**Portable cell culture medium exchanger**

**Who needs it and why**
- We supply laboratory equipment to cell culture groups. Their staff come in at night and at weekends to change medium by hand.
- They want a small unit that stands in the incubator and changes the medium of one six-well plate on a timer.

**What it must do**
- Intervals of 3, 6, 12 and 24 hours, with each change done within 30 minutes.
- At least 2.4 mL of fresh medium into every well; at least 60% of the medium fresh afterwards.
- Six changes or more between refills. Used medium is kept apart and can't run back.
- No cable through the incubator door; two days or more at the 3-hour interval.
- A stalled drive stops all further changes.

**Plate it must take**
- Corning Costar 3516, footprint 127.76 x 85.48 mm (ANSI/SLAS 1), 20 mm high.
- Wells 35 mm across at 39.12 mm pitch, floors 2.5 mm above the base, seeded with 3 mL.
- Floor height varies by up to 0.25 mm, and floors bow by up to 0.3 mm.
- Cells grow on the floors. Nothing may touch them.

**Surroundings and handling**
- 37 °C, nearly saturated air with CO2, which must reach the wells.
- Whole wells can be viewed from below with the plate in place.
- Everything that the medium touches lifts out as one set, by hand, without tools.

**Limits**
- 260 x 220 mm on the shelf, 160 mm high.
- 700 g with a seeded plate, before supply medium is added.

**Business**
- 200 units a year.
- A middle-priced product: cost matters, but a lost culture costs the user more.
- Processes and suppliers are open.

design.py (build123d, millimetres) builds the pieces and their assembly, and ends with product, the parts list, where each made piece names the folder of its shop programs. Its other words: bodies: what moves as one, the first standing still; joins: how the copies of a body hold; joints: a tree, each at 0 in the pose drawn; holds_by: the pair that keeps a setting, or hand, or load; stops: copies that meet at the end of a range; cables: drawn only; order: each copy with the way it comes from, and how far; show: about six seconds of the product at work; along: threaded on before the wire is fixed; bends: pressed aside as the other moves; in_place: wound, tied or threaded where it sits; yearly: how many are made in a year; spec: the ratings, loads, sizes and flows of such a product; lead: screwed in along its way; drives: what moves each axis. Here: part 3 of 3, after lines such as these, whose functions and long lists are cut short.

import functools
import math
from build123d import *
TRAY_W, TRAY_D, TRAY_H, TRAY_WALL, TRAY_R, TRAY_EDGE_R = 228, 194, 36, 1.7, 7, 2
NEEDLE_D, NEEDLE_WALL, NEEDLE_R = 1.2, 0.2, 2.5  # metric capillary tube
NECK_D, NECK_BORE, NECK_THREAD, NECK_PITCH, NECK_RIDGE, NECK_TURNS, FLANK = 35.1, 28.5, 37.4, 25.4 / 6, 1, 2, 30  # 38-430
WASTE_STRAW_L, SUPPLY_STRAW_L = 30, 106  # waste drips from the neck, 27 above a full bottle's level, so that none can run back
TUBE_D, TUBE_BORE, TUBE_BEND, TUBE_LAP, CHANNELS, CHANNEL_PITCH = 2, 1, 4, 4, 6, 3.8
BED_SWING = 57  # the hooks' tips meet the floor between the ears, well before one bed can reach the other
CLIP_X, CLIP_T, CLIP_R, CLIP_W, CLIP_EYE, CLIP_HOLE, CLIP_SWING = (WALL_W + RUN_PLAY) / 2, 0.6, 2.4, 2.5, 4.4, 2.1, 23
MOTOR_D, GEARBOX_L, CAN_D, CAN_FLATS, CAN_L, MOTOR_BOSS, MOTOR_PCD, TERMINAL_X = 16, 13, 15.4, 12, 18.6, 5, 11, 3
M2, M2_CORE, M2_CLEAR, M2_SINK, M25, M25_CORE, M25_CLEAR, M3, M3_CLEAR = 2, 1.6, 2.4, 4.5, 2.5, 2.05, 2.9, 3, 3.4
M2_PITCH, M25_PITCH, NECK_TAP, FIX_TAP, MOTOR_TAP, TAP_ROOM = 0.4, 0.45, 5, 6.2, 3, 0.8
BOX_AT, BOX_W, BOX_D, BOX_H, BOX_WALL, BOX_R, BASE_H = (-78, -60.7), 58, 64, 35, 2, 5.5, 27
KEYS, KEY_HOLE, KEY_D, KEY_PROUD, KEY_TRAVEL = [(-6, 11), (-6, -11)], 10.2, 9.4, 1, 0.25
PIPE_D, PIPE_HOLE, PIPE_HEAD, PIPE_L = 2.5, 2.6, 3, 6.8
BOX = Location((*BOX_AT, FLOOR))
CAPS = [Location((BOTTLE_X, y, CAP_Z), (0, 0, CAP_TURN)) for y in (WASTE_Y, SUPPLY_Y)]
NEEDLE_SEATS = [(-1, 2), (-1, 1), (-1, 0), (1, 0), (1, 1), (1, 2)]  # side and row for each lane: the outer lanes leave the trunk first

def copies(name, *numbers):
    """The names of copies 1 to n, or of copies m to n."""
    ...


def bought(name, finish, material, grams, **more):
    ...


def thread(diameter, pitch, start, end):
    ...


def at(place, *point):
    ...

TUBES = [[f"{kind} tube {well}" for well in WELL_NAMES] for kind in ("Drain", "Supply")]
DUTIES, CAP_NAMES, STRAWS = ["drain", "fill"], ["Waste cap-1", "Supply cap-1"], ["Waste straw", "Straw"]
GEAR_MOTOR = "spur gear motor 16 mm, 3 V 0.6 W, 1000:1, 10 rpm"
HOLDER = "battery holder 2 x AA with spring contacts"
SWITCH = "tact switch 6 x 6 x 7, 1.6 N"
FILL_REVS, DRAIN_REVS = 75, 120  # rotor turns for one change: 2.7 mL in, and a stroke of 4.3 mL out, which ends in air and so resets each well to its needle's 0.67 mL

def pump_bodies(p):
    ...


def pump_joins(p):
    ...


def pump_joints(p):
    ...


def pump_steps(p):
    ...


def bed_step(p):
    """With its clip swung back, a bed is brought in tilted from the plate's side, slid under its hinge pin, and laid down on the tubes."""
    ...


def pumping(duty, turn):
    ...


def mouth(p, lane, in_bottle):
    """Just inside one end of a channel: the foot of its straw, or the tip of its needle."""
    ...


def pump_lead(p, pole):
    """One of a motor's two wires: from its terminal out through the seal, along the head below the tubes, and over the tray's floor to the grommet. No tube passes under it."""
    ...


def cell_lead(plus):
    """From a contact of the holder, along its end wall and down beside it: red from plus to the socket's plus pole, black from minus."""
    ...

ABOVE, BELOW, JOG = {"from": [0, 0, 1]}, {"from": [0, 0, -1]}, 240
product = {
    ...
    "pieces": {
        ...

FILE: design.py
        "Bottle": bought("square media bottle 125 mL, 38-430 neck", "#dcbcaa plastic", "PP", 15),  # translucent, tinted by its medium
        "Vent": bought("vent filter plug 0.2 micron, 4 mm", "white plastic", "PP", 0.05),

        "Six-well plate": bought("six-well culture plate Corning Costar 3516, ANSI/SLAS 1", "clear", "PS", 35, prop=True),
        "Medium": bought("culture medium, 3 mL", "#b80f14 plastic", "water", 3, prop=True),
        "Gear motor": bought(GEAR_MOTOR, "zinc steel", "steel", 21, threads=[thread(M2, M2_PITCH, (x, 0, 0), (x, 0, -MOTOR_TAP)) for x in (-MOTOR_PCD / 2, MOTOR_PCD / 2)]),
        "Gear motor shaft": bought(GEAR_MOTOR, "steel", "steel", 0.6),
        **{f"{size} bearing{part}": {"bought": f"BEARING {number}", "finish": "stainless steel"} for size, number in (("Big", 686), ("Small", 684)) for part in ("", " inner ring")},
        "Lead sleeve": bought("heat-shrink sleeve 19/9.5", "black rubber", "rubber", 0.15),
        **{name: bought("ball bearing MR52ZZ 2 x 5 x 2.5, stainless", "stainless steel", "stainless steel", grams) for name, grams in (("Roller bearing", 0.15), ("Roller bearing inner ring", 0.04))},
        "Motor seal": {"bought": "ORING 16x1.8", "material": "rubber EPDM", "finish": "black rubber"},
        "Wire seal": bought("wire seal for a 4 mm hole, two wires 1.0", "black rubber", "silicone", 0.06),
        "Hinge pin": {"bought": "ISO2338 2x22", "finish": "stainless steel"},
        "Dowel": {"bought": "ISO2338 2x6", "finish": "stainless steel"},
        "Pivot pin": bought("round-head grooved pin DIN 1476 2 x 8", "stainless steel", "stainless steel", 0.28),
        "Motor screw": {"bought": "ISO10642 M2x4", "finish": "stainless steel"},  # with thread lock
        "Neck screw": {"bought": "ISO7045 M2x8", "finish": "stainless steel"},
        "Pump screw": {"bought": "ISO7045 M2.5x8", "finish": "stainless steel"},
        "Cover screw": {"bought": "ISO7045 M3x10", "finish": "stainless steel"},
        "Box screw": {"bought": "TAPPING 2.2x6.5", "finish": "stainless steel"},
        "Board screw": {"bought": "TAPPING 2.2x6.5", "finish": "stainless steel"},
        "Holder screw": {"bought": "TAPPING 2.2x6.5", "finish": "stainless steel"},
        "Insert": {"bought": "INSERT M3x5"},
        "Foot": {"bought": "FOOT 10x3"},
        "Grommet": bought("sleeved grommet for an 8 mm hole, slit, four wires 1.0", "black rubber", "rubber", 0.4),
        "Lead tie": bought("cable tie 2.5 x 100", "white plastic", "PA6", 0.1),  # squeezes the grommet's tail on the leads, against a pull
        "Cell": {"bought": "CELL AA", "grams": 23},
        "Cell holder": bought(HOLDER, "black plastic", "PP", 5),
        "Plus contact": bought(HOLDER, "nickel", "steel", 0.3),
        "Minus contact": bought(HOLDER, "nickel", "spring steel", 0.6),
        "Cell bridge": bought(HOLDER, "nickel", "spring steel", 1.1),
        "Switch": bought(SWITCH, "black plastic", "PA6", 0.2),
        "Switch plunger": bought(SWITCH, "black plastic", "PA6", 0.05),
        "Cell socket": bought("JST PH socket B2B-PH-K, 2 A", "white plastic", "PA6", 0.15),
        "Cell plug": bought("JST PH plug PHR-2, 2 A", "white plastic", "PA6", 0.1),
        "Motor socket": bought("JST PH socket B4B-PH-K, 2 A", "white plastic", "PA6", 0.25),
        "Motor plug": bought("JST PH plug PHR-4, 2 A", "white plastic", "PA6", 0.2),
        "Red light pipe": bought(f"light pipe {PIPE_D} x {PIPE_L}", "#c8464b plastic", "PC", 0.04),
        "Green light pipe": bought(f"light pipe {PIPE_D} x {PIPE_L}", "#8cbe46 plastic", "PC", 0.04),
    },
    "bodies": {
        "frame": ["Tray-1"],
        **pump_bodies(0), **pump_bodies(1),
        **{name: [f"Key-{n}", f"Switch plunger-{n}"] for n, name in enumerate(("mode key", "run key"), 1)},
    },
    "joins": [
        *pump_joins(0), *pump_joins(1),
        *[[foot, "Tray-1", "glue"] for foot in copies("Foot", 4)],
        ["Partition-1", "Tray-1", "glue"], ["Overlay-1", "Controller cover-1", "glue"], ["Grommet-1", "Controller box-1", "snap"], ["Lead tie-1", "Grommet-1", "tie"],
        *[[insert, "Controller box-1", "press"] for insert in copies("Insert", 4)],  # knurled, and melted in
        *[[piece, "Controller cover-1", "glue"] for piece in ("Green light pipe-1", *copies("Red light pipe", 7), *copies("Key seal", 2))],
        *[[part, "Board-1", "solder"] for part in (*copies("Switch", 2), "Cell socket-1", "Motor socket-1")],
        *[[f"{lead} plug-1", f"{lead} socket-1", "press"] for lead in ("Cell", "Motor")],
        *[[f"Key-{n}", f"Switch plunger-{n}", "rests"] for n in (1, 2)],
        *[[cell, "Cell holder-1", "snap"] for cell in copies("Cell", 2)],
        *[[piece, "Tray-1", "rests"] for piece in ("Six-well plate-1", *copies("Bottle", 2))],
        *[[medium, "Six-well plate-1", "rests"] for medium in copies("Medium", 6)],
        ["Nozzle lid-1", "Six-well plate-1", "rests"],
        *[[bar, "Nozzle lid-1", "glue"] for bar in copies("Cross bar", 3)],
        *[[f"{kind} needle-{lane + 1}", f"Cross bar-{row + 1}", "glue"] for kind in ("Drain", "Fill") for lane, (_, row) in enumerate(NEEDLE_SEATS)],
        *[[band, "Drain tube A3-1", "tie"] for band in copies("Tie", 2)],  # each tie goes round its whole bundle, and bears on the outermost tube
        *[[band, "Supply tube A3-1", "tie"] for band in ("Tie-3", "Trunk tie-1")], ["Trunk tie-2", "Drain tube B3-1", "tie"],
    ],
    "joints": [
        *pump_joints(0), *pump_joints(1),
        *[{"name": name, "type": "slide", "on": "frame", "moves": name, "at": at(BOX, *key, BOX_H), "axis": [0, 0, -1], "range": [0, KEY_TRAVEL],
           "holds_by": [f"Switch-{n}", f"Switch plunger-{n}"]} for n, (name, key) in enumerate(zip(("mode key", "run key"), KEYS), 1)],
    ],
    "stops": [
        *[{"joint": f"{duty} clip", "at": CLIP_SWING, "between": [f"Clip-{n}", f"Motor cover-{n}"]} for n, duty in enumerate(DUTIES, 1)],
        *[{"joint": f"{duty} bed", "at": end, "between": [f"Tube bed-{n}", f"Pump body-{n}"]} for n, duty in enumerate(DUTIES, 1) for end in (0, BED_SWING)],
        *[{"joint": name, "at": KEY_TRAVEL, "between": [f"Switch plunger-{n}", f"Switch-{n}"]} for n, name in enumerate(("mode key", "run key"), 1)],  # inside the switch, a second stop ends the way back
    ],
    "bends": [[f"Clip-{n}", f"Tube bed-{n}"] for n in (1, 2)],
    # 10 rpm x 0.036 mL = 0.36 mL/min in each channel: 12 minutes to drain, 7.5 to fill; six pinched tubes press a roller with 60 N, and ask 0.06 N m at most.
    # The narrowest drain tube takes more than the widest supply tube brings, so no well keeps a surplus.
    "drives": [{"joint": f"{duty} pump", "by": [f"Gear motor-{n}", f"Gear motor shaft-{n}"], "rated": 0.12, "peak": 0.3, "speed": 60} for n, duty in enumerate(DUTIES, 1)],
    # One rail, VBAT: two cells, 3 V, 0.75 A at most; red wire to pole 1 of J1 and black to pole 2, then 1 A fuse F1 and reverse-polarity switch Q1.
    # It feeds controller U1, eight lamps, and one motor at a time (0.2 A rated, 0.7 A stalled). U1 reads it under load, and under 2.2 V begins no further change and flashes the power lamp.
    # Drain motor: 0.25 A resettable fuse F2, switch Q2, poles 2 and 1 of J2, yellow pair over the gap between the heads. Fill motor: F3, Q3, poles 3 and 4, yellow pair.
    # Rotation is sensed, whatever the state of the cells: ten times a second U1 opens the switch for 2 ms and reads the motor's own voltage, 0.21 V for each rpm, through R18 (drain) or R19 (fill).
    # Its sum counts the turns. A running motor gives 0.65 V at least and a jammed one none: under 0.3 V for a second, or no current on shunt R7, stops both pumps and flashes that pump's lamp.
    # At the final test each pump's dose is weighed at 37 C, channel by channel, and U1 stores that motor's own count for it.
    # The fill starts only once the drain's turns are all counted. No brakes or encoders.
    # The run and pause key SW2 is the stop: through D3 it pulls both gates low, and U1 keeps them off. U1's firmware is left out
    "cables": [*[pump_lead(p, pole) for p in (0, 1) for pole in (-1, 1)], cell_lead(plus=True), cell_lead(plus=False)],
    "order": [
        *pump_steps(0), *pump_steps(1),
        {"group": "board", "steps": [
            {"put": ["Board-1"]}, *[{"put": [f"Switch-{n}", f"Switch plunger-{n}"], **ABOVE, "travel": 10} for n in (1, 2)],
            {"put": ["Cell socket-1", "Motor socket-1"], **BELOW, "travel": 10}]},
        {"group": "panel", "steps": [
            {"put": ["Controller cover-1"]}, {"put": ["Overlay-1"], **ABOVE, "travel": 5}, {"put": ["Green light pipe-1", *copies("Red light pipe", 7)], **ABOVE, "travel": 8},
            {"put": copies("Key", 2), **BELOW, "travel": 12}, {"put": copies("Key seal", 2), **BELOW, "travel": 10}, {"put": ["@board"], **BELOW, "travel": 15},
            {"put": copies("Board screw", 4), **BELOW, "travel": 10}, {"put": ["Cell plug-1", "Motor plug-1"], **BELOW, "travel": 10}]},  # plugged in while the cover lies beside the box, on the leads' slack
        {"group": "controller", "steps": [
            {"put": ["Controller box-1"]}, {"put": copies("Insert", 4), **ABOVE, "travel": 10}, {"put": ["Grommet-1"], "from": [1, 0, 0], "travel": 10}, {"put": ["Lead tie-1"], "in_place": "tied"},
            {"put": ["Cell holder-1", "Cell bridge-1", "Plus contact-1", "Minus contact-1"], **ABOVE, "travel": 25}, {"put": copies("Holder screw", 2), **ABOVE, "travel": 30},
            *[{"put": [cell], **ABOVE, "travel": 25} for cell in copies("Cell", 2)],
            {"put": ["Gasket-1"], **ABOVE, "travel": 5}, {"put": ["@panel"], **ABOVE, "travel": 15}, {"put": copies("Cover screw", 4), **ABOVE, "travel": 15}]},
        {"group": "lid", "steps": [
            {"put": ["Nozzle lid-1"]}, {"put": copies("Cross bar", 3), **ABOVE, "travel": 5}, {"put": [*copies("Drain needle", 6), *copies("Fill needle", 6)], **ABOVE, "travel": 35}]},
        *[{"group": f"bottle {p + 1}", "steps": [
            {"put": [cap]}, {"put": [f"Cap liner-{p + 1}"], **BELOW, "travel": 26}, {"put": [f"Vent-{p + 1}"], **ABOVE, "travel": 10},
            {"put": [f"Bottle-{p + 1}"], "path": [[0, 0, -3 * NECK_PITCH], [0, 0, -95]], "lead": NECK_PITCH, "at": at(CAPS[p], 0, 0, 0)}]}
          for p, cap in enumerate(CAP_NAMES)],
        {"group": "kit", "steps": [
            {"put": ["@lid"]},
            *[{"put": [f"{name}-1"], "in_place": "threaded"} for names in TUBES[::-1] for name in names],
            *[{"put": [collar], "along": f"{kind} tube A3-1"} for kind in ("Drain", "Supply") for collar in copies(f"{kind} collar", 2)],
            # Wetted with alcohol, each tube's end takes its cuff and its straw in the open; the straw then drops through the cap, and the cuff is pushed home
            {"put": copies("Tube cuff", 2 * CHANNELS), **BELOW, "travel": 10}, *[{"put": copies(name, CHANNELS), **BELOW, "travel": 12} for name in STRAWS],
            *[{"put": [f"@bottle {n}"], **BELOW, "travel": length} for n, length in enumerate((WASTE_STRAW_L, SUPPLY_STRAW_L), 1)],
            {"put": [*copies("Tie", 3), *copies("Trunk tie", 2)], "in_place": "tied"}]},
        {"put": ["Tray-1"]}, {"put": copies("Foot", 4), **BELOW, "travel": 5}, {"put": ["Partition-1"], **ABOVE, "travel": 40}, {"put": ["Pump plate-1"], **ABOVE, "travel": 40},
        *[{"put": [f"@pump {n}"], **ABOVE, "travel": 40} for n in (1, 2)], {"put": copies("Pump screw", 4), **BELOW, "travel": 10},
        {"put": ["@controller"], **ABOVE, "travel": 40}, {"put": copies("Box screw", 2), **BELOW, "travel": 10},
        {"put": ["Six-well plate-1"], **ABOVE, "travel": 40}, {"put": copies("Medium", 6), **ABOVE, "travel": 20},
        # Both beds are off while the sterile kit is set in from above, unopened, with its collars in their slots
        {"put": ["@kit"], **ABOVE, "travel": 60}, bed_step(0), bed_step(1),
        {"put": copies("Bed label", 2), **ABOVE, "travel": 5},
    ],
    "show": [{"move": {f"{duty} clip": CLIP_SWING for duty in DUTIES}, "seconds": 0.4}, {"move": {f"{duty} bed": BED_SWING for duty in DUTIES}, "seconds": 0.6},
             *[{"move": pumping(duty, JOG), "seconds": 0.6, "steady": True} for duty in DUTIES],
             {"move": {f"{duty} bed": 0 for duty in DUTIES}, "seconds": 0.6}, {"move": {f"{duty} clip": 0 for duty in DUTIES}, "seconds": 0.4},
             {"move": {"mode key": KEY_TRAVEL}, "seconds": 0.2}, {"move": {"mode key": 0}, "seconds": 0.2},
             {"move": {"run key": KEY_TRAVEL}, "seconds": 0.2}, {"move": {"run key": 0}, "light": True, "seconds": 0.2},
             *[{"move": pumping(duty, JOG + 360 * revs // 50), "seconds": revs / FILL_REVS, "steady": True} for duty, revs in zip(DUTIES, (DRAIN_REVS, FILL_REVS))]],
    "spec": {"size": [TRAY_W, TRAY_D, 140], "grams": 553,
             "volts": 3, "watts": 0.6,  # while a pump runs; at the shortest interval a pair of cells lasts three to four days
             "loads": [{"joint": f"{duty} pump", "newton_metres": 0.3} for duty in DUTIES],
             "flows": [{"of": "water", "bar": 0.3, "in": mouth(p, lane, p == 1), "out": mouth(p, lane, p == 0), "bore": NEEDLE_D - 2 * NEEDLE_WALL}
                       for p in (0, 1) for lane in range(CHANNELS)]},
}
